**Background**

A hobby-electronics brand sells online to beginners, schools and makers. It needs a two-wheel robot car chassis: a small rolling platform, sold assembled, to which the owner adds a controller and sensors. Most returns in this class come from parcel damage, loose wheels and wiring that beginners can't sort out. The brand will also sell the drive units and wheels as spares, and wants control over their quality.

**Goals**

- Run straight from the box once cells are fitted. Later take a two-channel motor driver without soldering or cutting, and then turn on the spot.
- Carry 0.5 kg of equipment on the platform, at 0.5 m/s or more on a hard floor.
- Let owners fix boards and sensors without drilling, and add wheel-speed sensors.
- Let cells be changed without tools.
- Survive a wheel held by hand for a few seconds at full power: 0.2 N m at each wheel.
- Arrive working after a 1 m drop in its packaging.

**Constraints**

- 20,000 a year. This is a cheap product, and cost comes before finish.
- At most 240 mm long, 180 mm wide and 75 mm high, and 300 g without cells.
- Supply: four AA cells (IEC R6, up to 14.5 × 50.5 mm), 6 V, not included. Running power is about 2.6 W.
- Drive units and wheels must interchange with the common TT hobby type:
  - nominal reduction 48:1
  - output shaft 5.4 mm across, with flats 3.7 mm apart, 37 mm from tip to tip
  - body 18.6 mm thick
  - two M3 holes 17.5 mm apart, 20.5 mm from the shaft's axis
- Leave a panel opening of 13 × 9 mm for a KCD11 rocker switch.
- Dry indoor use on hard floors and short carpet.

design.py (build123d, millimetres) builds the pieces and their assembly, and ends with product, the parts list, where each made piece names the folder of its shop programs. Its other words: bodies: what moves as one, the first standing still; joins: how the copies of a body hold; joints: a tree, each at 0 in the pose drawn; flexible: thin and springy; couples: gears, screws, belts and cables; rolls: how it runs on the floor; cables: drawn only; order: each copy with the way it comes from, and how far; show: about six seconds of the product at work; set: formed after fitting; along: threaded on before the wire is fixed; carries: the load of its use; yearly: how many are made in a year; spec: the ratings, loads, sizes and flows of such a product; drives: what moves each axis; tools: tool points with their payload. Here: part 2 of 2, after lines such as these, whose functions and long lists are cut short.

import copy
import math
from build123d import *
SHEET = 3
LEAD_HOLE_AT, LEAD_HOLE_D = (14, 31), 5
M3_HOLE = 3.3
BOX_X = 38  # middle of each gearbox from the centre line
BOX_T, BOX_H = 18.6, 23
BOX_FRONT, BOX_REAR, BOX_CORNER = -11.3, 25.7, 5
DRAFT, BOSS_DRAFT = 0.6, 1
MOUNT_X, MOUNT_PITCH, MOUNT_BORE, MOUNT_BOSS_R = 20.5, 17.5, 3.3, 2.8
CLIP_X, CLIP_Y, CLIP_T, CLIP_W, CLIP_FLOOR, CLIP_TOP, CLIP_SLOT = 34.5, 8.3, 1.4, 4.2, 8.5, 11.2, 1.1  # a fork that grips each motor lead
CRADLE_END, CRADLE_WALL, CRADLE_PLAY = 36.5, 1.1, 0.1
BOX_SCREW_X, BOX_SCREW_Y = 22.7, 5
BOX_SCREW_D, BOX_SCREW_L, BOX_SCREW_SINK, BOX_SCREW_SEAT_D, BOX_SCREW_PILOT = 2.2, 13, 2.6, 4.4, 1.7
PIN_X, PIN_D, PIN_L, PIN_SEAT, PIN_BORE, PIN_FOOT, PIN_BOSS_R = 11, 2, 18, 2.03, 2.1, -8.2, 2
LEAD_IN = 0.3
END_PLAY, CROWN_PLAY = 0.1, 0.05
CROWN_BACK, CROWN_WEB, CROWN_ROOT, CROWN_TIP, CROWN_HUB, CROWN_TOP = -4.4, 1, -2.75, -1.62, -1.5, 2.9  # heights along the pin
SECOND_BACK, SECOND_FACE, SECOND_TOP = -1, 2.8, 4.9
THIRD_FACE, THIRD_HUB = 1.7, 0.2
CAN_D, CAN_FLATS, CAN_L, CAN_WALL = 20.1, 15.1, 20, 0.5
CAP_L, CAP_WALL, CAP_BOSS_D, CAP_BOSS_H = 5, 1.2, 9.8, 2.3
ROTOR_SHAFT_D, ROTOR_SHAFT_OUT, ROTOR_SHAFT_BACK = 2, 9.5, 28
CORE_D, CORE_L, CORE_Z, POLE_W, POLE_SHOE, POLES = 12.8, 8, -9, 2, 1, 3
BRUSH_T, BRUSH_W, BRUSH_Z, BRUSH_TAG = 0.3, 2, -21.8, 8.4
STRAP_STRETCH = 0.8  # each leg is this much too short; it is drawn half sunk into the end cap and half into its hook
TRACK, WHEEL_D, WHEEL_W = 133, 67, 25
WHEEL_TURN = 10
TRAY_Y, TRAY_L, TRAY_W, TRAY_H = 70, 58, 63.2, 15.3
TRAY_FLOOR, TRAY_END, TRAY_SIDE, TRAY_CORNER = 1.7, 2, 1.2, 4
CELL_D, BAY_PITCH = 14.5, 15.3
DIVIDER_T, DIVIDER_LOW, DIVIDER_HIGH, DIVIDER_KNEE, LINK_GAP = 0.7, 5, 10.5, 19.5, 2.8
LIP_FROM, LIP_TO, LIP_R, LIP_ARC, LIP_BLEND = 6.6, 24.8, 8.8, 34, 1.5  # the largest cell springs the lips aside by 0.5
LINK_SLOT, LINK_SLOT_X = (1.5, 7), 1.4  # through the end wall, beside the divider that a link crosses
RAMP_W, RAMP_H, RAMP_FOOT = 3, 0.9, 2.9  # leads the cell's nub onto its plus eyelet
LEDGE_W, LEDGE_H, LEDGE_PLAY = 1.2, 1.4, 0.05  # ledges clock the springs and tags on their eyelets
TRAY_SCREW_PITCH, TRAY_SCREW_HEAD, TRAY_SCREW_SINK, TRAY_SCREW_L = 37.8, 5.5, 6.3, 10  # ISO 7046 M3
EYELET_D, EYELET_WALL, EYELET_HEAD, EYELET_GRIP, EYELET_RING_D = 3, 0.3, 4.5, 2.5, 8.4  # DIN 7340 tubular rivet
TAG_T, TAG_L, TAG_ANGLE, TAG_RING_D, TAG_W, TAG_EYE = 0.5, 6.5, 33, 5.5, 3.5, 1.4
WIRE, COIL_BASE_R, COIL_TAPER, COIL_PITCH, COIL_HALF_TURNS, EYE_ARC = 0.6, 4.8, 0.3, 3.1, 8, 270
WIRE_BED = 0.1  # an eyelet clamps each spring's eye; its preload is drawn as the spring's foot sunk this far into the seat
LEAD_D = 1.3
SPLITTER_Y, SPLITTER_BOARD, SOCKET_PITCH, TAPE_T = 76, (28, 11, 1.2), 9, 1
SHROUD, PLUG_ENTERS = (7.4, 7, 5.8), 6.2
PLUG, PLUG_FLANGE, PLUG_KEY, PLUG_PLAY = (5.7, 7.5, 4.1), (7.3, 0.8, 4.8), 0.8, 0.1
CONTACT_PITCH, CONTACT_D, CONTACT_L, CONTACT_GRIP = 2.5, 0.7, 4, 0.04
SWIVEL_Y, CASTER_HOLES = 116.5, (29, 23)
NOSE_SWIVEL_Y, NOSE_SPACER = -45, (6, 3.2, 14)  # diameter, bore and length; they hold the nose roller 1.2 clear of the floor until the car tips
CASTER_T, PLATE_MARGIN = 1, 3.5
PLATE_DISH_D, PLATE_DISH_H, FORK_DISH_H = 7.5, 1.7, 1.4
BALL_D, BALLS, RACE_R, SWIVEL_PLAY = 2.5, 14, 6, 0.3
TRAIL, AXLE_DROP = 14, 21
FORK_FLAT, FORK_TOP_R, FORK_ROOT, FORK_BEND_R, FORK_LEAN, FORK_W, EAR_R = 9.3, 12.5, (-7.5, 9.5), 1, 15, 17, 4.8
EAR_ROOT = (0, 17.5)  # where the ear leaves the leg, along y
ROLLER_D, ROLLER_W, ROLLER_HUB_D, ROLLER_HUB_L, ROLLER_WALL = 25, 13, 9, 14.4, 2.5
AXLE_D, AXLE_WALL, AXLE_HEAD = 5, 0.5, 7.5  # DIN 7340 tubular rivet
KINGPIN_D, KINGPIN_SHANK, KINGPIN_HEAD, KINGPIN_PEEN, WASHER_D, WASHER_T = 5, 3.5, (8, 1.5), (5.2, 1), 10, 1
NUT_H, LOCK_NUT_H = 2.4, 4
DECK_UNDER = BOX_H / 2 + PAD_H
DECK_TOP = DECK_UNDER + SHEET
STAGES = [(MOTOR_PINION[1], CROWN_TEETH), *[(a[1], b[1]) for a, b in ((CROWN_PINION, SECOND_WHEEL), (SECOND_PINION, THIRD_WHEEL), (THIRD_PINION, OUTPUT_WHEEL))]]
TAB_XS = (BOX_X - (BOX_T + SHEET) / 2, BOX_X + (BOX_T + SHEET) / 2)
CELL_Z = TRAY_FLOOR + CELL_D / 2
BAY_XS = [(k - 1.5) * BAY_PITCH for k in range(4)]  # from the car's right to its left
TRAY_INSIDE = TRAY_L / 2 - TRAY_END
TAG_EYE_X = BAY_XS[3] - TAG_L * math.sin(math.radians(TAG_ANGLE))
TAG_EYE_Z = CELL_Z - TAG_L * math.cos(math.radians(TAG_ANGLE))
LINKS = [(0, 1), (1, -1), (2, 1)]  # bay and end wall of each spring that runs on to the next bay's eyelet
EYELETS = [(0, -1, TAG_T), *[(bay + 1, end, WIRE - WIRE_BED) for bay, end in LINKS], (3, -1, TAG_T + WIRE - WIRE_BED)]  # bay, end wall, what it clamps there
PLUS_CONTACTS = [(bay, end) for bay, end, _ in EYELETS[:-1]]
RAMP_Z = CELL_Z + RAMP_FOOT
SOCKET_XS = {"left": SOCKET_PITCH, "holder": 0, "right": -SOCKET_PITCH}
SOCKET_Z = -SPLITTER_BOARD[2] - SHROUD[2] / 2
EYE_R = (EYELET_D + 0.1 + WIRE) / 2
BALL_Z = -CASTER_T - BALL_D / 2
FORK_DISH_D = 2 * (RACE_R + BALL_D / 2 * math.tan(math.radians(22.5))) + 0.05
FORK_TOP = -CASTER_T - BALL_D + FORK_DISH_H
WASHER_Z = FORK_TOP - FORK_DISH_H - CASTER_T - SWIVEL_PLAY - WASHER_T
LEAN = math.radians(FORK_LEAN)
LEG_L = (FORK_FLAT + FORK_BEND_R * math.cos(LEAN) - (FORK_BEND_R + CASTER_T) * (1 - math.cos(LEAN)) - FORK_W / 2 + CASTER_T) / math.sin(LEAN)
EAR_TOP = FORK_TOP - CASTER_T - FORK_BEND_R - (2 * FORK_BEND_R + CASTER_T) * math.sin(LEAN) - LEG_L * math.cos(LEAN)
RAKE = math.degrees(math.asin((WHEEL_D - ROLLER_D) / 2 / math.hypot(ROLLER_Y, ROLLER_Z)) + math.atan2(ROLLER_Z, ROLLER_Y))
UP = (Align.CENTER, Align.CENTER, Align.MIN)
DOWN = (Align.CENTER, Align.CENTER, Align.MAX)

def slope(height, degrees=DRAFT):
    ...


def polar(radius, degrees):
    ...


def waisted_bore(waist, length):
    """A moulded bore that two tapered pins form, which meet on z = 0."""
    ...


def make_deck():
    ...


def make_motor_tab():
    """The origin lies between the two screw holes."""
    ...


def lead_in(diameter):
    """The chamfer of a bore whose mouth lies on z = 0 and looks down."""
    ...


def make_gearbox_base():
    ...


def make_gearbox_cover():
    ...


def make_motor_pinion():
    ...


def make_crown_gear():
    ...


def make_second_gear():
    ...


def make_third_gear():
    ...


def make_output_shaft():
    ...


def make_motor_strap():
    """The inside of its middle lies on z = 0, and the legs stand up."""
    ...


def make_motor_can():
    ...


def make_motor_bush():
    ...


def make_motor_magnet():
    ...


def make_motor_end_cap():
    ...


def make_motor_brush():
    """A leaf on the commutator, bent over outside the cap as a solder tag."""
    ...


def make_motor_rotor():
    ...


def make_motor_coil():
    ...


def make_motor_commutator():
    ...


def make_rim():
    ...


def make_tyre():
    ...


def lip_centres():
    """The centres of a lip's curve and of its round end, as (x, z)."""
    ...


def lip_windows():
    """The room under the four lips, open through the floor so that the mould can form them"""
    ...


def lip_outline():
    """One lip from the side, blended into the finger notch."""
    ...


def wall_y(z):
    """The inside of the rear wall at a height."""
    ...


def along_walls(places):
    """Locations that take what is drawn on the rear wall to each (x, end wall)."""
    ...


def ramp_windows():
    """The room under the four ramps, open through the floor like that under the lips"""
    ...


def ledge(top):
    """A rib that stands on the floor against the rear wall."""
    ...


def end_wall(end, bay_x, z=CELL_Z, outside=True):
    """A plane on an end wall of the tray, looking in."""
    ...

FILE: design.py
def make_battery_tray():
    half, (centre, lip_end) = TRAY_W / 2, lip_centres()
    with BuildPart() as lips:
        with BuildSketch(Plane.XZ):
            with BuildLine():
                inner, outer = [CenterArc(centre, r, 0, LIP_ARC) for r in (LIP_R, LIP_R + TRAY_SIDE)]
                Line(inner @ 0, outer @ 0)
                CenterArc(lip_end, TRAY_SIDE / 2, LIP_ARC, 180)
            make_face()
        extrude(amount=-TRAY_L / 2)
        extrude(lip_outline(), amount=TRAY_W, dir=(1, 0, 0), mode=Mode.INTERSECT)
        mirror(about=Plane.XZ)
        mirror(about=Plane.YZ)
    with BuildPart() as divider:
        with BuildSketch(Plane.YZ):
            side = [(TRAY_INSIDE + 1, 1), (TRAY_INSIDE + 1, DIVIDER_HIGH), (wall_y(DIVIDER_HIGH), DIVIDER_HIGH), (DIVIDER_KNEE, DIVIDER_LOW)]
            Polygon(*side, *[(-y, z) for y, z in side[::-1]], align=None)
        extrude(amount=DIVIDER_T, both=True)
        with BuildSketch(Plane.XZ):
            foot, top = DIVIDER_T / 2 + slope(CELL_Z), DIVIDER_T / 2 - slope(TRAY_H - CELL_Z)
            Polygon((-foot, 0), (foot, 0), (top, TRAY_H), (-top, TRAY_H), align=None)
        extrude(amount=TRAY_L, both=True, mode=Mode.INTERSECT)
    with BuildPart() as ramp:
        with BuildSketch(Plane.YZ):
            front, top = TRAY_INSIDE - RAMP_H, TRAY_H - 0.5
            Polygon((front, RAMP_Z), (TRAY_INSIDE + 1, RAMP_Z), (TRAY_INSIDE + 1, top), (wall_y(top), top), (front, RAMP_Z + 0.5), align=None)
        extrude(amount=RAMP_W / 2, both=True)
    with BuildPart() as tray:
        with BuildSketch(Plane.XZ) as section:
            side = [(half - slope(CELL_Z), 0), (half, CELL_Z), (half - slope(TRAY_H - CELL_Z), TRAY_H)]
            Polygon(*side, *[(-x, z) for x, z in side[::-1]], align=None)
            fillet(section.vertices().group_by(Axis.Y)[-1], TRAY_CORNER)
        extrude(amount=TRAY_L / 2, both=True)
        fillet([e for e in tray.edges() if abs(e.center().Y) > TRAY_INSIDE and e.center().Z > 1], 0.6)
        with BuildSketch(Plane.XY.offset(TRAY_FLOOR)):
            Rectangle(2 * (half - TRAY_SIDE - slope(CELL_D / 2)), 2 * wall_y(TRAY_FLOOR))
        extrude(amount=CELL_D / 2, taper=-DRAFT, mode=Mode.SUBTRACT)
        with BuildSketch(Plane.XY.offset(CELL_Z)):  # the side walls end level with the cells' axes
            Rectangle(TRAY_W + 2, 2 * TRAY_INSIDE)
        extrude(amount=TRAY_H, taper=-DRAFT, mode=Mode.SUBTRACT)
        add(lips.part)
        add(lip_windows(), mode=Mode.SUBTRACT)
        with GridLocations(BAY_PITCH, 0, 3, 1):
            add(divider.part)
        with Locations(*along_walls([(BAY_XS[bay], end) for bay, end in PLUS_CONTACTS])):
            add(ramp.part)
        add(ramp_windows(), mode=Mode.SUBTRACT)
        with Locations(*along_walls([(BAY_XS[bay], end) for bay, end in LINKS])):  # under each link's coil
            add(ledge(CELL_Z - COIL_BASE_R - WIRE / 2 - LEDGE_PLAY))
        with Locations(*along_walls([(side * (TAG_EYE_X - (TAG_W + LEDGE_W) / 2 - LEDGE_PLAY), -1) for side in (1, -1)])):  # a tag's tail lies between this and the floor
            add(ledge(TAG_EYE_Z + 1))
        with BuildSketch(*[end_wall(end, x) for end in (1, -1) for x in BAY_XS]):  # a ring round each contact
            Circle(EYELET_RING_D / 2)
            Circle(EYELET_RING_D / 2 - 1, mode=Mode.SUBTRACT)
        extrude(amount=0.4, mode=Mode.SUBTRACT)
        with BuildSketch(Plane.YZ):  # the front link passes the middle divider in a notch; the rear ones pass over theirs
            Polygon((-wall_y(TRAY_H), TRAY_H), (-wall_y(DIVIDER_LOW), DIVIDER_LOW), (LINK_GAP - TRAY_INSIDE, DIVIDER_LOW), (LINK_GAP + 0.4 - TRAY_INSIDE, TRAY_H), align=None)
        extrude(amount=DIVIDER_T, both=True, mode=Mode.SUBTRACT)
        for bay, end in LINKS:
            with Locations(end_wall(end, BAY_XS[bay] + BAY_PITCH / 2 + LINK_SLOT_X)):
                Box(*LINK_SLOT, TRAY_END + 1, align=UP, mode=Mode.SUBTRACT)
            with Locations(end_wall(end, BAY_XS[bay])):
                Cylinder(1, TRAY_END + 1, align=UP, mode=Mode.SUBTRACT)
        for bay, end, clamped in EYELETS:
            sink = round(TRAY_END + clamped - EYELET_GRIP, 2)
            with Locations(end_wall(end, BAY_XS[bay])):
                Cylinder(EYELET_D / 2 + 0.05, TRAY_END + 1, align=UP, mode=Mode.SUBTRACT)
                if sink:
                    Cylinder(EYELET_HEAD / 2 + 0.2, sink, align=UP, mode=Mode.SUBTRACT)
                with Locations((0, 0, sink)):
                    add(lead_in(EYELET_D + 0.1), mode=Mode.SUBTRACT)
        with Locations(*[end_wall(-1, side * TAG_EYE_X, TAG_EYE_Z) for side in (1, -1)]):  # ways out for the leads
            Cylinder(LEAD_D / 2 + 0.2, TRAY_END + 1, align=UP, mode=Mode.SUBTRACT)
        with Locations((0, 0, TRAY_FLOOR)), GridLocations(TRAY_SCREW_PITCH, 0, 2, 1):
            CounterSinkHole(M3_HOLE / 2, TRAY_SCREW_SINK / 2, counter_sink_angle=90)
    return tray.part


def spring_moves(linked):
    """Start, heading and moves of a contact spring: its eye, the way to the coil, and half turns that shrink so that they nest.
    A move is a length, or (angle, radius, pitch)."""
    pitches = [1, *[COIL_PITCH] * (COIL_HALF_TURNS - 2), 0.8]
    coil = [(180, COIL_BASE_R - k * COIL_TAPER, pitch) for k, pitch in enumerate(pitches)]
    if linked:
        lean = math.degrees(math.asin((COIL_BASE_R - EYE_R) / BAY_PITCH))
        centre, leaves, way = -BAY_PITCH, -90 - lean, BAY_PITCH * math.cos(math.radians(lean))
    else:
        centre, leaves, way = 0, 90, (180, (COIL_BASE_R + EYE_R) / 2, 0)
    x, y = polar(EYE_R, leaves - EYE_ARC)
    return (centre + x, y, 0), leaves - EYE_ARC + 90, [(EYE_ARC, EYE_R, 0), way, *coil]


def contact_spring(linked):
    start, heading, (eye, way, *coil) = spring_moves(linked)
    with BuildPart() as spring:
        with BuildLine(Plane.XY) as path:
            foot = JernArc(start[:2], polar(1, heading), eye[1], eye[0])
            foot = PolarLine(foot @ 1, way, direction=foot % 1) if linked else JernArc(foot @ 1, foot % 1, way[1], way[0])
            points, inward = [foot @ 1], (foot % 1).rotate(Axis.Z, 90)
            for angle, radius, pitch in coil:
                centre = points[-1] + inward * radius
                points += [centre - inward.rotate(Axis.Z, a) * radius + Vector(0, 0, pitch * a / 360) for a in range(30, angle + 1, 30)]
                inward = inward.rotate(Axis.Z, angle)
            Spline(points, tangents=(foot % 1, inward.rotate(Axis.Z, -90)), tangent_scalars=(1, 1))
        with BuildSketch(Plane(start, z_dir=polar(1, heading))):
            Circle(WIRE / 2)
        sweep(path=path.wire(), binormal=Pos(0, 0, 1) * path.wire())
    return spring.part


def make_link_spring():
    return contact_spring(linked=True)


def make_terminal_spring():
    return contact_spring(linked=False)


def make_terminal_tag():
    with BuildPart() as tag:
        with BuildSketch():
            Circle(TAG_RING_D / 2)
            with Locations((0, -TAG_L / 2)):
                SlotCenterToCenter(TAG_L, TAG_W, rotation=90)
        extrude(amount=TAG_T)
        Hole(EYELET_D / 2 + 0.05)
        with Locations((0, -TAG_L)):
            Hole(TAG_EYE / 2)
    return tag.part


def tubular_rivet(diameter, wall, head, grip):
    """As set: the flange sits on z = 0, and the far end is rolled over."""
    with BuildPart() as rivet:
        with BuildSketch(Plane.XZ) as section:
            bore, r, roll = diameter / 2 - wall, diameter / 2, 0.7 * diameter
            Polygon((bore, wall), (head / 2, wall), (head / 2, 0), (r, 0), (r, -grip), (roll, -grip), (roll, -grip - 1.6 * wall), (bore, -grip - 1.6 * wall), align=None)
            fillet(section.vertices().group_by(Axis.Y)[0] + section.vertices().group_by(Axis.Y)[-1], 0.8 * wall)
        revolve(axis=Axis.Z)
    return rivet.part


def make_eyelet():
    return tubular_rivet(EYELET_D, EYELET_WALL, EYELET_HEAD, EYELET_GRIP)


# ---------------------------------------------------------------- plugs and splitter, bought

def make_lead_plug():
    """The nose lies on y = 0 and the leads leave towards -y; two key ribs stand on the underside."""
    behind = (Align.CENTER, Align.MAX, Align.CENTER)
    with BuildPart() as plug:
        Box(*PLUG, align=behind)
        chamfer(plug.faces().sort_by(Axis.Y)[-1].edges(), LEAD_IN)
        with Locations((0, PLUG_FLANGE[1] - PLUG[1], 0)):
            Box(*PLUG_FLANGE, align=behind)
        with GridLocations(CONTACT_PITCH, 0, 2, 1):
            with Locations((0, -1, -PLUG[2] / 2)):
                Box(PLUG_KEY, PLUG[1] - 1, 2 * PLUG_KEY, align=behind)
            Cylinder((CONTACT_D - CONTACT_GRIP) / 2, CONTACT_L + 0.5, rotation=(90, 0, 0), align=UP, mode=Mode.SUBTRACT)
            with Locations((0, -CONTACT_L - 1, 0)):  # rooms for the crimped leads
                Box(LEAD_D + 0.4, PLUG[1], LEAD_D + 0.9, align=behind, mode=Mode.SUBTRACT)
    return plug.part


def make_splitter():
    """Three sockets in parallel. The board's back lies on z = 0, and the mouths on y = 0."""
    ahead = (Align.CENTER, Align.MIN, Align.CENTER)
    with BuildPart() as splitter:
        Box(*SPLITTER_BOARD, align=(Align.CENTER, Align.MIN, Align.MAX))
        with Locations(*[(x, 0, SOCKET_Z) for x in SOCKET_XS.values()]):
            Box(*SHROUD, align=ahead)
            Box(PLUG[0] + PLUG_PLAY, PLUG_ENTERS, PLUG[2] + PLUG_PLAY, align=ahead, mode=Mode.SUBTRACT)
            with GridLocations(CONTACT_PITCH, 0, 2, 1):
                with Locations((0, 0, -SHROUD[2] / 2)):  # keyways
                    Box(PLUG_KEY + 2 * PLUG_PLAY, PLUG_ENTERS - 0.5, SHROUD[2] / 2, align=ahead, mode=Mode.SUBTRACT)
                with Locations((0, PLUG_ENTERS, 0)):
                    Cylinder(CONTACT_D / 2, CONTACT_L, rotation=(90, 0, 0), align=UP)
    return splitter.part


def make_splitter_tape():
    with BuildPart() as tape:
        Box(*SPLITTER_BOARD[:2], TAPE_T, align=(Align.CENTER, Align.MIN, Align.MIN))
    return tape.part


# ---------------------------------------------------------------- caster

def make_caster_plate():
    with BuildPart() as plate:
        with BuildSketch():
            RectangleRounded(*[size + 2 * PLATE_MARGIN for size in CASTER_HOLES], PLATE_MARGIN)
        extrude(amount=-CASTER_T)
        for z, mode in ((-CASTER_T, Mode.ADD), (0, Mode.SUBTRACT)):  # the dish is the inner ball race
            with Locations((0, 0, z)):
                Cone(PLATE_DISH_D / 2, PLATE_DISH_D / 2 + PLATE_DISH_H, PLATE_DISH_H, align=DOWN, mode=mode)
        Hole(KINGPIN_SHANK / 2 + 0.05)
        with GridLocations(*CASTER_HOLES, 2, 2):
            Hole(M3_HOLE / 2 + 0.05)
    return plate.part


def fork_panels():
    """Top, leg and ear of the fork in the flat: x runs across the bends from each panel's root, y with the trail."""
    front, rear = FORK_ROOT
    with BuildSketch() as top:
        with BuildLine():
            ThreePointArc((-FORK_FLAT, front), (0, -FORK_TOP_R), (FORK_FLAT, front))
            ThreePointArc((-FORK_FLAT, rear), (0, FORK_TOP_R), (FORK_FLAT, rear))
            for side in (1, -1):
                Line((side * FORK_FLAT, front), (side * FORK_FLAT, rear))
        make_face()
    with BuildSketch() as leg:
        Polygon((0, front), (LEG_L, EAR_ROOT[0]), (LEG_L, EAR_ROOT[1]), (0, rear), align=None)
    with BuildSketch() as ear:
        axle = Vector(AXLE_DROP + EAR_TOP, TRAIL)
        with BuildLine():
            touch = []
            for y, side in zip(EAR_ROOT, (1, -1)):
                way = Vector(0, y) - axle
                touch.append(axle + Vector(polar(EAR_R, math.degrees(math.atan2(way.Y, way.X) + side * math.acos(EAR_R / way.length)))))
            Polyline(touch[0], (0, EAR_ROOT[0]), (0, EAR_ROOT[1]), touch[1])
            ThreePointArc(touch[0], axle + Vector(EAR_R, 0), touch[1])
        make_face()
        with Locations(axle):
            Circle(AXLE_D / 2 + 0.1, mode=Mode.SUBTRACT)
    return top.sketch, leg.sketch, ear.sketch


def make_caster_fork():
    top, leg, ear = fork_panels()
    knee = Vector(FORK_FLAT, 0, FORK_TOP - CASTER_T - FORK_BEND_R)  # centre of the first bend
    down, out = Vector(-math.sin(LEAN), 0, -math.cos(LEAN)), Vector(math.cos(LEAN), 0, -math.sin(LEAN))
    with BuildPart() as fork:
        with BuildSketch(Plane.YZ.offset(FORK_FLAT)):
            with Locations((FORK_ROOT[0], FORK_TOP - CASTER_T)):
                Rectangle(FORK_ROOT[1] - FORK_ROOT[0], CASTER_T, align=Align.MIN)
        revolve(axis=Axis(knee, (0, 1, 0)), revolution_arc=90 + FORK_LEAN)
        extrude(Plane(knee + out * FORK_BEND_R, x_dir=down, z_dir=out) * leg, amount=CASTER_T, dir=out)
        with BuildSketch(Plane.XY.offset(EAR_TOP)):
            with Locations((FORK_W / 2 - CASTER_T, EAR_ROOT[0])):
                Rectangle(CASTER_T, EAR_ROOT[1] - EAR_ROOT[0], align=Align.MIN)
        revolve(axis=Axis((FORK_W / 2 + FORK_BEND_R, 0, EAR_TOP), (0, 1, 0)), revolution_arc=FORK_LEAN)
        extrude(Plane((FORK_W / 2 - CASTER_T, 0, EAR_TOP), x_dir=(0, 0, -1), z_dir=(1, 0, 0)) * ear, amount=CASTER_T, dir=(1, 0, 0))
        mirror(about=Plane.YZ)
        extrude(Pos(0, 0, FORK_TOP) * top, amount=CASTER_T, dir=(0, 0, -1))
        for z, mode in ((FORK_TOP - CASTER_T, Mode.ADD), (FORK_TOP, Mode.SUBTRACT)):  # the dish is the outer ball race
            with Locations((0, 0, z)):
                Cone(FORK_DISH_D / 2, FORK_DISH_D / 2 + FORK_DISH_H, FORK_DISH_H, align=DOWN, mode=mode)
        Hole(KINGPIN_D / 2 + 0.1)
    return fork.part


def kingpin_profile():
    """Head, shoulder and shank up to the plate's upper face, as (r, z)."""
    head_r, head_z, seat = KINGPIN_HEAD[0] / 2, WASHER_Z - KINGPIN_HEAD[1], -PLATE_DISH_H - CASTER_T
    return [(0, head_z), (head_r - 0.6, head_z), (head_r, head_z + 0.6), (head_r, WASHER_Z), (KINGPIN_D / 2, WASHER_Z), (KINGPIN_D / 2, seat),
            (KINGPIN_SHANK / 2, seat), (KINGPIN_SHANK / 2, -PLATE_DISH_H)]


def make_swivel_rivet():
    peen_r, peen_z = KINGPIN_PEEN[0] / 2, KINGPIN_PEEN[1] - PLATE_DISH_H
    with BuildPart() as rivet:
        with BuildSketch(Plane.XZ) as section:
            Polygon(*kingpin_profile(), (peen_r, -PLATE_DISH_H), (peen_r, peen_z), (0, peen_z), align=None)
            fillet(section.vertices().group_by(Axis.Y)[-1].sort_by(Axis.X)[-1], 0.8)
        revolve(axis=Axis.Z)
    return rivet.part


def make_caster_roller():
    r, face, hub_r, hub_z = ROLLER_D / 2, ROLLER_W / 2, ROLLER_HUB_D / 2, ROLLER_HUB_L / 2
    with BuildPart() as roller:
        with BuildSketch(Plane.XZ) as section:
            with BuildLine():
                ThreePointArc((r - 0.8, -face), (r, 0), (r - 0.8, face))
                web = face - 0.5 - ROLLER_WALL  # cored out from one side
                Polyline((r - 0.8, face), (r - ROLLER_WALL - 0.5, face), (r - ROLLER_WALL - 1.5, face - 0.5), (hub_r + 0.3, face - 0.5), (hub_r, hub_z), (0, hub_z), (0, -hub_z),
                         (hub_r, -hub_z), (hub_r + 0.3, web), (r - ROLLER_WALL - 0.6, web), (r - ROLLER_WALL - 0.3, -face), (r - 0.8, -face))
            make_face()
            fillet(section.vertices().group_by(Axis.X)[-1], 1.3)
        revolve(axis=Axis.Z)
        add(waisted_bore(AXLE_D + 0.2, ROLLER_HUB_L), mode=Mode.SUBTRACT)
    return roller.part


def make_roller_axle():
    return tubular_rivet(AXLE_D, AXLE_WALL, AXLE_HEAD, FORK_W)


# ---------------------------------------------------------------- standard parts

def cross_recess(top, size):
    with BuildPart() as recess:
        with Locations((0, 0, top)):
            Cone(0.15 * size, size / 2, 0.45 * size, align=DOWN)
        with BuildSketch(Plane.XY.offset(top)):
            Rectangle(size, size / 4)
            Rectangle(size / 4, size)
        extrude(amount=-size, mode=Mode.INTERSECT)
    return recess.part


def pan_screw(diameter, length, head_d, head_h, point):
    """point: radius and length of the tip."""
    with BuildPart() as screw:
        with BuildSketch(Plane.XZ) as section:
            Polygon((0, -length), (point[0], -length), (diameter / 2, point[1] - length), (diameter / 2, 0), (head_d / 2, 0), (head_d / 2, head_h), (0, head_h), align=None)
            fillet(section.vertices().group_by(Axis.Y)[-1].sort_by(Axis.X)[-1], 0.55 * head_h)
        revolve(axis=Axis.Z)
        add(cross_recess(head_h, diameter), mode=Mode.SUBTRACT)
    return screw.part


def make_motor_screw():
    return pan_screw(3, 30, 5.6, 2.4, (1.15, 0.35))


def make_caster_screw():
    return pan_screw(3, 10, 5.6, 2.4, (1.15, 0.35))


def make_nose_screw():
    return pan_screw(3, 25, 5.6, 2.4, (1.15, 0.35))


def make_gearbox_screw():
    return pan_screw(BOX_SCREW_D, BOX_SCREW_L, 4.2, 1.8, (0.2, 1.8))


def make_tray_screw():
    with BuildPart() as screw:
        with BuildSketch(Plane.XZ):
            Polygon((0, -TRAY_SCREW_L), (1.15, -TRAY_SCREW_L), (1.5, 0.35 - TRAY_SCREW_L), (1.5, 1.5 - TRAY_SCREW_SINK / 2),
                    (TRAY_SCREW_HEAD / 2, (TRAY_SCREW_HEAD - TRAY_SCREW_SINK) / 2), (TRAY_SCREW_HEAD / 2, 0), (0, 0), align=None)
        revolve(axis=Axis.Z)
        add(cross_recess(0, 3), mode=Mode.SUBTRACT)
    return screw.part


def make_nut():
    with BuildPart() as nut:
        with BuildSketch():
            RegularPolygon(2.75, 6, major_radius=False)
        extrude(amount=NUT_H)
        with BuildSketch(Plane.XZ):
            Polygon((1.5, 0), (2.7, 0), (3.3, 0.35), (3.3, NUT_H - 0.35), (2.7, NUT_H), (1.5, NUT_H), align=None)
        revolve(axis=Axis.Z, mode=Mode.INTERSECT)
    return nut.part


def make_lock_nut():
    """ISO 10511 M3: under the deck and on the nose caster's screws, where the screws shake and clamp plastics that creep"""
    with BuildPart() as nut:
        add(make_nut())
        with BuildSketch(Plane.XZ) as collar:
            Polygon((1.5, NUT_H), (2.6, NUT_H), (2.6, LOCK_NUT_H), (1.5, LOCK_NUT_H), align=None)
            fillet(collar.vertices().group_by(Axis.Y)[-1].sort_by(Axis.X)[-1], 0.4)
        revolve(axis=Axis.Z)
    return nut.part


def make_gear_pin():
    with BuildPart() as pin:
        Cylinder(PIN_D / 2, PIN_L, align=UP)
        chamfer(pin.edges().filter_by(GeomType.CIRCLE), 0.2)
    return pin.part


def make_ball():
    with BuildPart() as ball:
        Sphere(BALL_D / 2)
    return ball.part


def make_nose_spacer():
    with BuildPart() as spacer:
        Cylinder(NOSE_SPACER[0] / 2, NOSE_SPACER[2], align=UP)
        Hole(NOSE_SPACER[1] / 2)
    return spacer.part


def make_retaining_washer():
    with BuildPart() as washer:
        Cylinder(WASHER_D / 2, WASHER_T, align=UP)
        Hole(KINGPIN_D / 2 + 0.15)
    return washer.part


# ---------------------------------------------------------------- places

SIDES = {"left": 1, "right": -1}
CHASSIS = Pos(0, 0, WHEEL_D / 2) * Rot(-RAKE, 0, 0)
BOXES = [CHASSIS * Plane((side * BOX_X, 0, 0), x_dir=(0, 1, 0), z_dir=(side, 0, 0)).location for side in SIDES.values()]
MOTORS = [box * Plane((BOX_REAR, 0, 0), x_dir=(0, 1, 0), z_dir=(-1, 0, 0)).location for box in BOXES]
WHEELS = [box * Pos(0, 0, TRACK / 2 - BOX_X) * Rot(0, 0, WHEEL_TURN) for box in BOXES]
TRAY = CHASSIS * Pos(0, TRAY_Y, DECK_TOP)
SPLITTER = CHASSIS * Pos(0, SPLITTER_Y, DECK_UNDER - TAPE_T)
CASTERS = [CHASSIS * Pos(0, SWIVEL_Y, DECK_UNDER), CHASSIS * Pos(0, NOSE_SWIVEL_Y, DECK_UNDER - NOSE_SPACER[2])]  # tail and nose
ROLLERS = [caster * Pos(0, TRAIL, -AXLE_DROP) * Rot(0, 90, 0) for caster in CASTERS]
CASTER_BOLTS, NOSE_BOLTS = [[caster * place for place in GridLocations(*CASTER_HOLES, 2, 2)] for caster in CASTERS]
TRAY_BOLTS = [TRAY * place for place in GridLocations(TRAY_SCREW_PITCH, 0, 2, 1)]
MOUNTS = [box * Pos(MOUNT_X, side * y, 0) for box, side in zip(BOXES, SIDES.values()) for y in (MOUNT_PITCH / 2, -MOUNT_PITCH / 2)]

# Each gear is turned so that a gap faces its mate's tooth.
THIRD_TURN = 180 + (180 - WHEEL_TURN * STAGES[3][1]) / STAGES[3][0]
SECOND_TURN = (180 - (THIRD_TURN - 180) * STAGES[2][1]) / STAGES[2][0]
CROWN_TURN = 180 + (180 - SECOND_TURN * STAGES[1][1]) / STAGES[1][0]
ROTOR_TURN = 90 + (180 - CROWN_TURN * STAGES[0][1]) / STAGES[0][0]
ROTORS = [motor * Rot(0, 0, ROTOR_TURN) for motor in MOTORS]


def inside_wall(end, bay, lift=0):
    return TRAY * end_wall(end, BAY_XS[bay], outside=False).offset(lift).location


if __name__ == "__main__":
    tab, base, cover, strap, pin = make_motor_tab(), make_gearbox_base(), make_gearbox_cover(), make_motor_strap(), make_gear_pin()
    pinion, crown, second, third, shaft = make_motor_pinion(), make_crown_gear(), make_second_gear(), make_third_gear(), make_output_shaft()
    can, bush, magnet, cap, brush = make_motor_can(), make_motor_bush(), make_motor_magnet(), make_motor_end_cap(), make_motor_brush()
    rotor, coil, commutator = make_motor_rotor(), make_motor_coil(), make_motor_commutator()
    rim, tyre, link, tag, eyelet, ball = make_rim(), make_tyre(), make_link_spring(), make_terminal_tag(), make_eyelet(), make_ball()
    motor_screw, caster_screw, box_screw, tray_screw = make_motor_screw(), make_caster_screw(), make_gearbox_screw(), make_tray_screw()
    nut, lock_nut, plug = make_nut(), make_lock_nut(), make_lead_plug()
    plate, fork, washer, rivet = make_caster_plate(), make_caster_fork(), make_retaining_washer(), make_swivel_rivet()
    caster_roller, axle, nose_spacer, nose_screw = make_caster_roller(), make_roller_axle(), make_nose_spacer(), make_nose_screw()
    assembly = Compound(children=[
        CHASSIS * Pos(0, 0, DECK_UNDER) * make_deck(),  # Deck-1
        *[CHASSIS * Plane((side * x - SHEET / 2, MOUNT_X, 0), x_dir=(0, 1, 0), z_dir=(1, 0, 0)).location * tab for side in SIDES.values() for x in TAB_XS],  # Motor tab
        *[box * Rot(180, 0, 0) * base for box in BOXES],  # Gearbox base
        *[box * cover for box in BOXES],  # Gearbox cover
        *[box * Pos(BOX_SCREW_X, y, BOX_T / 2 - BOX_SCREW_SINK) * box_screw for box in BOXES for y in (BOX_SCREW_Y, -BOX_SCREW_Y)],  # Gearbox screw
        *[box * Pos(PIN_X, 0, PIN_FOOT) * pin for box in BOXES],  # Gear pin
        *[box * Pos(PIN_X, 0, 0) * Rot(0, 0, CROWN_TURN) * crown for box in BOXES],  # Crown gear
        *[box * Pos(0, 0, SECOND_BACK) * Rot(0, 0, SECOND_TURN) * second for box in BOXES],  # Second gear
        *[box * Pos(PIN_X, 0, CROWN_TOP + END_PLAY) * Rot(0, 0, THIRD_TURN) * third for box in BOXES],  # Third gear
        *[box * Rot(0, 0, WHEEL_TURN) * shaft for box in BOXES],  # Output shaft
        *[place * Pos(0, 0, ROTOR_SHAFT_OUT) * pinion for place in ROTORS],  # Motor pinion
        *[motor * can for motor in MOTORS],  # Motor can
        *[motor * bush for motor in MOTORS],  # Motor bush
        *[motor * Rot(0, 0, turn) * magnet for motor in MOTORS for turn in (0, 180)],  # Motor magnet
        *[motor * cap for motor in MOTORS],  # Motor end cap
        *[motor * Pos(0, 0, BRUSH_Z) * Rot(0, turn, 0) * brush for motor in MOTORS for turn in (0, 180)],  # Motor brush
        *[place * rotor for place in ROTORS],  # Motor rotor
        *[place * pole * coil for place in ROTORS for pole in PolarLocations(0, POLES)],  # Motor coil
        *[place * commutator for place in ROTORS],  # Motor commutator
        *[motor * Pos(0, 0, STRAP_STRETCH / 2 - CAN_L - CAP_L) * Rot(0, 0, 90) * strap for motor in MOTORS],  # Motor strap
        *[mount * Pos(0, 0, BOX_T / 2 + SHEET) * motor_screw for mount in MOUNTS],  # Motor screw
        *[mount * Pos(0, 0, -BOX_T / 2 - SHEET) * Rot(180, 0, 90) * lock_nut for mount in MOUNTS],  # Motor nut
        *[wheel * rim for wheel in WHEELS],  # Rim
        *[wheel * tyre for wheel in WHEELS],  # Tyre
        TRAY * make_battery_tray(),  # Battery tray-1
        *[inside_wall(end, bay, WIRE / 2 - WIRE_BED) * link for bay, end in LINKS],  # Link spring
        inside_wall(-1, 3, TAG_T + WIRE / 2 - WIRE_BED) * make_terminal_spring(),  # Terminal spring-1
        *[inside_wall(-1, bay) * Rot(0, 0, turn) * tag for bay, turn in ((0, -TAG_ANGLE), (3, TAG_ANGLE))],  # Terminal tag
        *[inside_wall(end, bay, clamped - EYELET_GRIP) * Rot(180, 0, 0) * eyelet for bay, end, clamped in EYELETS],  # Eyelet
        *[bolt * Pos(0, 0, TRAY_FLOOR) * tray_screw for bolt in TRAY_BOLTS],  # Tray screw
        *[bolt * Pos(0, 0, -SHEET) * Rot(180, 0, 0) * lock_nut for bolt in TRAY_BOLTS],  # Tray nut
        SPLITTER * make_splitter_tape(),  # Splitter tape-1
        SPLITTER * make_splitter(),  # Splitter-1
        *[SPLITTER * Pos(x, PLUG_ENTERS, SOCKET_Z) * plug for x in SOCKET_XS.values()],  # Lead plug
        *[caster * plate for caster in CASTERS],  # Caster plate
        *[caster * fork for caster in CASTERS],  # Caster fork
        *[caster * Pos(0, 0, BALL_Z) * place * ball for caster in CASTERS for place in PolarLocations(RACE_R, BALLS)],  # Caster ball
        *[caster * Pos(0, 0, WASHER_Z) * washer for caster in CASTERS],  # Retaining washer
        *[caster * rivet for caster in CASTERS],  # Swivel rivet
        *[place * caster_roller for place in ROLLERS],  # Caster roller
        *[place * Rot(180, 0, 0) * Pos(0, 0, FORK_W / 2) * axle for place in ROLLERS],  # Roller axle
        *[bolt * Pos(0, 0, -CASTER_T) * Rot(180, 0, 0) * caster_screw for bolt in CASTER_BOLTS],  # Caster screw
        *[bolt * Pos(0, 0, SHEET) * nut for bolt in CASTER_BOLTS],  # Caster nut
        *[bolt * nose_spacer for bolt in NOSE_BOLTS],  # Nose spacer
        *[bolt * Pos(0, 0, -CASTER_T) * Rot(180, 0, 0) * nose_screw for bolt in NOSE_BOLTS],  # Nose screw
        *[bolt * Pos(0, 0, NOSE_SPACER[2] + SHEET) * lock_nut for bolt in NOSE_BOLTS],  # Nose nut
    ])


def spot(x, y, z, frame=CHASSIS):
    return [round(v, 4) for v in (frame * Pos(x, y, z)).position]


def way(x, y, z, frame=CHASSIS):
    return [round(v, 6) for v in ((frame * Pos(x, y, z)).position - frame.position).normalized()]


def copies(name, count, unit=0):
    """The copies of a piece in the first or the second of two like units."""
    return [f"{name}-{unit * count + k + 1}" for k in range(count)]


def step(names, direction, travel, frame=CHASSIS):
    return {"put": names, "from": way(*direction, frame), "travel": travel}


def onto_eyelets(names, end):
    """A contact comes down into the tray and is threaded on its eyelet, which stands in from that end wall."""
    return {"put": names, "path": [[(LINK_GAP - WIRE) * v for v in way(0, -end, 0)], [20 * v for v in way(0, 0, 1)]]}


def stator_parts(unit):
    return [c for name, count in (("can", 1), ("bush", 1), ("magnet", 2), ("end cap", 1), ("brush", 2)) for c in copies(f"Motor {name}", count, unit)]


def rotor_parts(unit):
    return [c for name, count in (("rotor", 1), ("coil", POLES), ("commutator", 1)) for c in copies(f"Motor {name}", count, unit)]


def gearmotor_order(unit, side):
    box, n = BOXES[unit], unit + 1
    return [
        {"group": f"{side} motor", "steps": [{"put": stator_parts(unit) + rotor_parts(unit)}, step([f"Motor pinion-{n}"], (-1, 0, 0), 12, box)]},
        {"group": f"{side} gearmotor", "steps": [
            {"put": [f"Gearbox base-{n}"]},
            *[step([name], (0, 0, 1), 40, box) for name in (f"Gear pin-{n}", f"Crown gear-{n}", f"@{side} motor", f"Second gear-{n}", f"Third gear-{n}", f"Output shaft-{n}", f"Gearbox cover-{n}")],
            step(copies("Gearbox screw", 2, unit), (0, 0, 1), 20, box),
            step([f"Motor strap-{n}"], (1, 0, 0), 30, box)]},
        {"group": f"{side} wheel", "steps": [{"put": [f"Rim-{n}"]}, step([f"Tyre-{n}"], (0, 0, 1), 30, box)]},
    ]


def caster_order(unit, end):
    n = unit + 1
    return {"group": f"{end} caster", "steps": [
        {"put": [f"Swivel rivet-{n}"]},
        step([f"Retaining washer-{n}"], (0, 0, 1), 10),
        step([f"Caster fork-{n}"], (0, 0, 1), 30),
        *[step(copies("Caster ball", BALLS, unit)[first::2], (0, 0, 1), 10) for first in (0, 1)],
        step([f"Caster plate-{n}"], (0, 0, 1), 10),
        step([f"Caster roller-{n}"], (0, 0, -1), 25),
        step([f"Roller axle-{n}"], (-1, 0, 0), 25)]}


def mounting_order(unit, side):
    """The upper screw goes first: an open spanner holds its nut from below while the screw is turned."""
    box, (inner, outer) = BOXES[unit], copies("Motor tab", 2, unit)
    return [step([inner], (0, 0, 1), 35), step([f"@{side} gearmotor"], (0, 0, -1), 35), step([outer], (0, 0, 1), 10, box),
            *[item for screw, nut in zip(copies("Motor screw", 2, unit), copies("Motor nut", 2, unit))
              for item in (step([screw], (0, 0, 1), 35, box), step([nut], (0, 0, -1), 9, box))]]


def lead(pole, socket, *points):
    """A red (1) or black (-1) 24 AWG lead through (place, direction) pairs in chassis coordinates, and on into its plug."""
    x, back, z = SOCKET_XS[socket] + pole * CONTACT_PITCH / 2, SPLITTER_Y + PLUG_ENTERS - PLUG[1], DECK_UNDER - TAPE_T + SOCKET_Z
    points += tuple(((x, y, z), (0, 1, 0)) for y in (back - 3, back + 2.5))
    return {"d": LEAD_D, "finish": f"{'red' if pole > 0 else 'black'} plastic", "through": [["frame", spot(*place), way(*direction)] for place, direction in points]}


def motor_lead(side, pole):
    """From a motor's upper (1) or lower (-1) tag, clear of the can, through its clip, and round towards the tail."""
    hand, clip, bend = SIDES[side], BOX_X - CLIP_FLOOR - LEAD_D / 2, 3.5 * LEAD_D
    return lead(pole, side, ((hand * (BOX_X - CAN_FLATS / 2 - BRUSH_T - LEAD_D / 2), TAG_Y, pole * TAG_Z), (-hand * 0.15, -1, pole * 0.15)),
                *[((hand * clip, y, pole * CLIP_Y), (0, -1, 0)) for y in (CRADLE_END + 1, CLIP_X - CLIP_T)],
                ((hand * (clip - bend), CLIP_X - CLIP_T - bend, pole * CLIP_Y), (-hand, 0, 0)),
                ((hand * (clip - 2 * bend), CLIP_X - CLIP_T, pole * CLIP_Y), (0, 1, 0)),
                ((hand * 15, 52, 8 * pole - 3), (-hand * 0.35, 1, 0.1 - 0.1 * pole)))


def hinge(name, at, axis, on="frame"):
    return {"name": name, "type": "hinge", "on": on, "moves": name, "at": at, "axis": axis}


MOTOR = "brushed DC motor 130, 6 V, 10500 rpm, 1.5 A stall, knurled shaft"
ACROSS = [1, 0, 0]
TAG_Y, TAG_Z = BOX_REAR - BRUSH_Z, BRUSH_TAG - 1  # the motors' solder tags
HOLDER_FRONT, LEAD_Z = TRAY_Y - TRAY_L / 2, DECK_TOP + TAG_EYE_Z
DROP_X, DROP_Y = -LEAD_HOLE_AT[0], LEAD_HOLE_AT[1]

product = {
    "name": "Two-wheel robot car chassis",
    "yearly": 20000,
    "pieces": {
        "Deck": {"folder": "deck", "material": "acrylic", "finish": "#35aadc plastic"},
        "Motor tab": {"folder": "motor_tab", "material": "acrylic", "finish": "#35aadc plastic"},
        "Gearbox base": {"folder": "gearbox_base", "material": "ABS", "finish": "#f7c80a plastic"},
        "Gearbox cover": {"folder": "gearbox_cover", "material": "ABS", "finish": "#f7c80a plastic"},
        "Motor pinion": {"folder": "motor_pinion", "material": "PA6", "finish": "white plastic"},
        "Crown gear": {"folder": "crown_gear", "material": "acetal (POM)", "finish": "white plastic"},
        "Second gear": {"folder": "second_gear", "material": "acetal (POM)", "finish": "white plastic"},
        "Third gear": {"folder": "third_gear", "material": "acetal (POM)", "finish": "white plastic"},
        "Output shaft": {"folder": "output_shaft", "material": "PA6", "finish": "white plastic"},
        "Motor strap": {"folder": "motor_strap", "material": "TPU", "finish": "clear", "flexible": True},
        "Rim": {"folder": "rim", "material": "ABS", "finish": "#f7c80a plastic"},
        "Tyre": {"folder": "tyre", "material": "rubber NR", "finish": "black rubber"},
        "Battery tray": {"folder": "battery_tray", "material": "PP", "finish": "black plastic"},
        "Link spring": {"folder": "link_spring", "material": "spring steel", "finish": "nickel", "flexible": True},
        "Terminal spring": {"folder": "terminal_spring", "material": "spring steel", "finish": "nickel", "flexible": True},
        "Terminal tag": {"folder": "terminal_tag", "material": "brass C260", "finish": "tin"},
        "Caster plate": {"folder": "caster_plate", "material": "steel DC01", "finish": "zinc steel"},
        "Caster fork": {"folder": "caster_fork", "material": "steel DC01", "finish": "zinc steel"},
        "Swivel rivet": {"folder": "swivel_rivet", "material": "cold-heading steel C10C", "finish": "zinc steel", "set": True},
        "Caster roller": {"folder": "caster_roller", "material": "PP", "finish": "#f1eee2 plastic"},
        "Motor can": {"bought": MOTOR, "material": "steel", "finish": "zinc steel", "grams": 5.6},
        "Motor bush": {"bought": MOTOR, "material": "sintered bronze", "finish": "bronze", "grams": 0.2},
        "Motor magnet": {"bought": MOTOR, "material": "ferrite", "finish": "dark grey", "grams": 2},
        "Motor end cap": {"bought": MOTOR, "material": "nylon", "finish": "black plastic", "grams": 1},
        "Motor brush": {"bought": MOTOR, "material": "phosphor bronze", "finish": "copper", "grams": 0.08},
        "Motor rotor": {"bought": MOTOR, "material": "steel", "finish": "steel", "grams": 4.6},
        "Motor coil": {"bought": MOTOR, "material": "copper", "finish": "copper", "grams": 0.6},

        "Motor commutator": {"bought": MOTOR, "material": "copper", "finish": "copper", "grams": 0.3},
        "Gear pin": {"bought": "ISO2338 2x18"},
        "Gearbox screw": {"bought": "TAPPING 2.2x13"},
        "Motor screw": {"bought": "ISO7045 M3x30"},
        "Motor nut": {"bought": "ISO10511 M3"},
        "Tray screw": {"bought": "ISO 7046 countersunk cross-head screw M3 x 10", "material": "steel", "finish": "zinc steel", "grams": 0.6,
                       "threads": [{"male": True, "d": 3, "pitch": 0.5, "from": [0, 0, -1.65], "to": [0, 0, -TRAY_SCREW_L]}]},
        "Tray nut": {"bought": "ISO10511 M3"},
        "Eyelet": {"bought": "tubular rivet 3 x 0.3 x 4, DIN 7340, nickel-plated brass, grips 2.5", "material": "brass", "finish": "nickel", "grams": 0.1, "set": True},
        "Lead plug": {"bought": "keyed plug JST XHP-2 with crimp contacts, 2 poles, 3 A", "material": "nylon", "finish": "white plastic", "grams": 0.2},
        "Splitter": {"bought": "splitter board with three keyed JST XH sockets in parallel, 2 poles, 3 A", "material": "FR4", "finish": "white plastic", "grams": 1.4},
        "Splitter tape": {"bought": "double-sided foam tape 28 x 11 x 1", "material": "foam", "finish": "dark grey", "grams": 0.1},
        "Roller axle": {"bought": "tubular rivet 5 x 0.5 x 20, DIN 7340, steel, grips 17.0", "material": "steel", "finish": "zinc steel", "grams": 1.2, "set": True},
        "Caster ball": {"bought": "BALL 2.5"},
        "Retaining washer": {"bought": "ISO7089 M5"},
        "Caster screw": {"bought": "ISO7045 M3x10"},
        "Nose spacer": {"bought": "round spacer 6 x 3.2 x 14, nylon", "material": "nylon", "finish": "white plastic", "grams": 0.3},
        "Nose screw": {"bought": "ISO7045 M3x25"},
        "Nose nut": {"bought": "ISO10511 M3"},  # self-locking, as the nylon spacers creep
        "Caster nut": {"bought": "ISO4032 M3"},  # plain, with the screws' tips standing over them
    },
    "bodies": {
        "frame": ["Deck-1"],
        **{f"{side} {body}": names for unit, side in enumerate(SIDES) for body, names in (
            ("wheel", [f"{piece}-{unit + 1}" for piece in ("Output shaft", "Rim", "Tyre")]),
            ("third gear", [f"Third gear-{unit + 1}"]),
            ("second gear", [f"Second gear-{unit + 1}"]),
            ("crown gear", [f"Crown gear-{unit + 1}"]),
            ("rotor", [*rotor_parts(unit), f"Motor pinion-{unit + 1}"]))},
        "swivel": ["Caster fork-1", "Roller axle-1"],
        "roller": ["Caster roller-1"],
        "nose swivel": ["Caster fork-2", "Roller axle-2"],
        "nose roller": ["Caster roller-2"],
    },
    "joins": [
        *[[f"{a}-{n}", f"{b}-{n}", how] for n in (1, 2) for a, b, how in (
            ("Rim", "Output shaft", "press"), ("Tyre", "Rim", "snap"), ("Motor pinion", "Motor rotor", "press"),
            ("Motor strap", "Gearbox base", "snap"), ("Motor strap", "Gearbox cover", "snap"))],
        *[[eyelet, "Battery tray-1", "stake"] for eyelet in copies("Eyelet", len(EYELETS))],
        *[[f"Eyelet-{n}", held, "stake"] for n, held in ((1, "Terminal tag-1"), (2, "Link spring-1"), (3, "Link spring-2"), (4, "Link spring-3"), (5, "Terminal spring-1"), (5, "Terminal tag-2"))],
        *[["Splitter tape-1", held, "glue"] for held in ("Deck-1", "Splitter-1")],
        *[[plug, "Splitter-1", "press"] for plug in copies("Lead plug", len(SOCKET_XS))],
        *[[f"{a}-{n}", f"{b}-{n}", "stake"] for n in (1, 2) for a, b in (("Swivel rivet", "Caster plate"), ("Roller axle", "Caster fork"))],
    ],
    "joints": [
        *[joint for side, box in zip(SIDES, BOXES) for joint in (
            hinge(f"{side} wheel", spot(0, 0, 0, box), ACROSS),
            hinge(f"{side} third gear", spot(PIN_X, 0, CROWN_TOP + THIRD_FACE, box), ACROSS),
            hinge(f"{side} second gear", spot(0, 0, SECOND_FACE, box), ACROSS),
            hinge(f"{side} crown gear", spot(PIN_X, 0, 0, box), ACROSS),
            hinge(f"{side} rotor", spot(BOX_REAR, 0, 0, box), way(0, 1, 0)))],
        hinge("swivel", spot(0, 0, BALL_Z, CASTERS[0]), way(0, 0, 1)),
        hinge("roller", spot(0, 0, 0, ROLLERS[0]), ACROSS, on="swivel"),
        hinge("nose swivel", spot(0, 0, BALL_Z, CASTERS[1]), way(0, 0, 1)),
        hinge("nose roller", spot(0, 0, 0, ROLLERS[1]), ACROSS, on="nose swivel"),
    ],
    "couples": [
        {"follows": f"{side} {follower}", "drive": f"{side} {driver}", "ratio": sense * wheel / pinion, "between": [f"{a}-{unit + 1}", f"{b}-{unit + 1}"]}
        for unit, (side, hand) in enumerate(SIDES.items())
        for (pinion, wheel), (follower, driver, a, b, sense) in zip(STAGES[::-1], (
            ("third gear", "wheel", "Third gear", "Output shaft", -1),
            ("second gear", "third gear", "Second gear", "Third gear", -1),
            ("crown gear", "second gear", "Crown gear", "Second gear", -1),
            ("rotor", "crown gear", "Motor pinion", "Crown gear", hand)))
    ],
    # 10500 rpm through 47.2 to 1 is 220 rpm at the wheel. Stalled on alkaline cells a motor takes 1.2 A and gives 5.2 mN m, which is 0.16 N m at 90 % a stage.
    # The tyres slip at less than that, so only a held wheel stalls its motor.
    "drives": [{"joint": f"{side} wheel", "by": [f"Motor can-{n}", f"Motor rotor-{n}"], "rated": 0.02, "peak": 0.16, "speed": 1320, "brake": False} for n, side in enumerate(SIDES, 1)],
    "rolls": {"along": [0, -1, 0], "wheels": [["left wheel", "Tyre-1"], ["right wheel", "Tyre-2"], ["roller", "Caster roller-1"]]},
    "tools": [{"on": "Deck-1", "at": spot(0, 7.5, DECK_TOP), "payload_kg": 0.5}],
    "carries": [{"on": ["Deck-1"], "newtons": 5}],
    # Supply: one rail of 6 V from four alkaline AA cells in series (sold without), 0.44 A running and 3 A at most with both motors stalled.
    # Holder: plus by the red lead from the right front eyelet, minus by the black one from the left front spring, through the deck to Lead plug-2.
    # Left motor: a pair of its own to Lead plug-1. Right motor: a pair of its own to Lead plug-3. Each takes 1.5 A at most.
    # The chassis is sold without controller, driver, switch, fuse or sensors. The splitter joins the three plugs for a straight run; pulling the holder's plug cuts both drives.
    # To steer, the three plugs move from the splitter to the owner's two-channel driver (1.5 A a channel); they pass up through the switch opening.
    "cables": [
        lead(1, "holder", ((-TAG_EYE_X, HOLDER_FRONT + TRAY_END, LEAD_Z), (0, -1, 0)), ((-TAG_EYE_X, HOLDER_FRONT - 0.5, LEAD_Z), (0, -1, 0)),
             ((DROP_X - 1.2, DROP_Y + 0.6, DECK_TOP - 1), (0.15, -0.3, -1)), ((DROP_X + 6, DROP_Y, DECK_UNDER - 7.5), (1, 0.1, -0.2)),
             ((2, 40, DECK_UNDER - 10), (0.3, 1, 0))),
        lead(-1, "holder", ((TAG_EYE_X, HOLDER_FRONT + TRAY_END, LEAD_Z), (0, -1, 0)), ((TAG_EYE_X, HOLDER_FRONT + 0.5, LEAD_Z), (0, -1, 0)),
             ((TAG_EYE_X - 5, HOLDER_FRONT - 4, LEAD_Z - 1.2), (-1, 0, -0.3)), ((2, HOLDER_FRONT - 3, DECK_TOP + 0.8), (-1, 0.1, 0)),
             ((-10.5, HOLDER_FRONT - 1, DECK_TOP + 0.9), (-1, 0, 0.05)), ((DROP_X - 0.8, DROP_Y + 4.6, DECK_TOP + 1.7), (0.1, -1, 0)),
             ((DROP_X + 0.5, DROP_Y + 0.2, DECK_TOP - 2), (0.1, -0.1, -1)),
             ((DROP_X + 7, DROP_Y + 1.5, DECK_UNDER - 6), (1, 0.3, -0.3)), ((0, 41, DECK_UNDER - 8), (0.2, 1, 0))),
        *[motor_lead(side, pole) for side in SIDES for pole in (1, -1)],
    ],
    # Gears and bores are greased before the cover goes on, and the swivel rivet is peened before the roller goes in; neither has a step
    # Leads are soldered to the bare motors and to the loose tags on the bench, and pressed into the clips once the strap is on.
    # The holder's plug is clipped over its contacts after they have passed the deck; cables have no step of their own
    "order": [
        *[item for unit, side in enumerate(SIDES) for item in gearmotor_order(unit, side)],
        *[caster_order(unit, end) for unit, end in enumerate(("tail", "nose"))],
        {"group": "holder", "steps": [
            {"put": ["Battery tray-1"]},
            step(["Eyelet-1", "Eyelet-3", "Eyelet-5"], (0, -1, 0), 6),
            step(["Eyelet-2", "Eyelet-4"], (0, 1, 0), 6),
            onto_eyelets(copies("Terminal tag", 2), -1),
            onto_eyelets(["Link spring-2", "Terminal spring-1"], -1),
            onto_eyelets(["Link spring-1", "Link spring-3"], 1)]},  # a ram on each flange then rolls the eyelet over against a horn anvil in the bay
        {"put": ["Deck-1"]},
        *[item for unit, side in enumerate(SIDES) for item in mounting_order(unit, side)],
        step(["@tail caster"], (0, 0, -1), 20),
        step(copies("Caster screw", 4), (0, 0, -1), 40),
        step(copies("Caster nut", 4), (0, 0, 1), 10),
        step(copies("Nose spacer", 4), (0, 0, -1), 20),
        step(["@nose caster"], (0, 0, -1), 20),
        step(copies("Nose screw", 4), (0, 0, -1), 40),
        step(copies("Nose nut", 4), (0, 0, 1), 10),
        step(["@holder"], (0, 0, 1), 20),
        step(copies("Tray screw", 2), (0, 0, 1), 25),
        step(copies("Tray nut", 2), (0, 0, -1), 10),
        step(["Splitter tape-1"], (0, 0, -1), 10),
        step(["Splitter-1"], (0, 0, -1), 10),
        step(copies("Lead plug", len(SOCKET_XS)), (0, -1, 0), 10),
        *[step([f"@{side} wheel"], (0, 0, 1), 30, box) for side, box in zip(SIDES, BOXES)],
    ],
    "show": [
        {"move": {"roll": 250}, "seconds": 2},
        {"move": {"swivel": 90, "left wheel": 240, "right wheel": -240}, "seconds": 1.5},
        {"move": {"swivel": 180, "left wheel": 0, "right wheel": 0}, "seconds": 1},
        {"move": {"roll": 0}, "seconds": 1.5},
        {"move": {"swivel": 360}, "seconds": 0.7},
        {"move": {"nose swivel": 360, "nose roller": 360}, "seconds": 1},
    ],
    "spec": {"grams": 289,
             "loads": [{"joint": f"{side} wheel", "newton_metres": 0.2} for side in SIDES],  # a blocked wheel on a stiff 6 V
             "volts": 6, "watts": 2.6, "size": [158, 217, 67]},  # over the tyres, and from the nose to the trailing roller
}
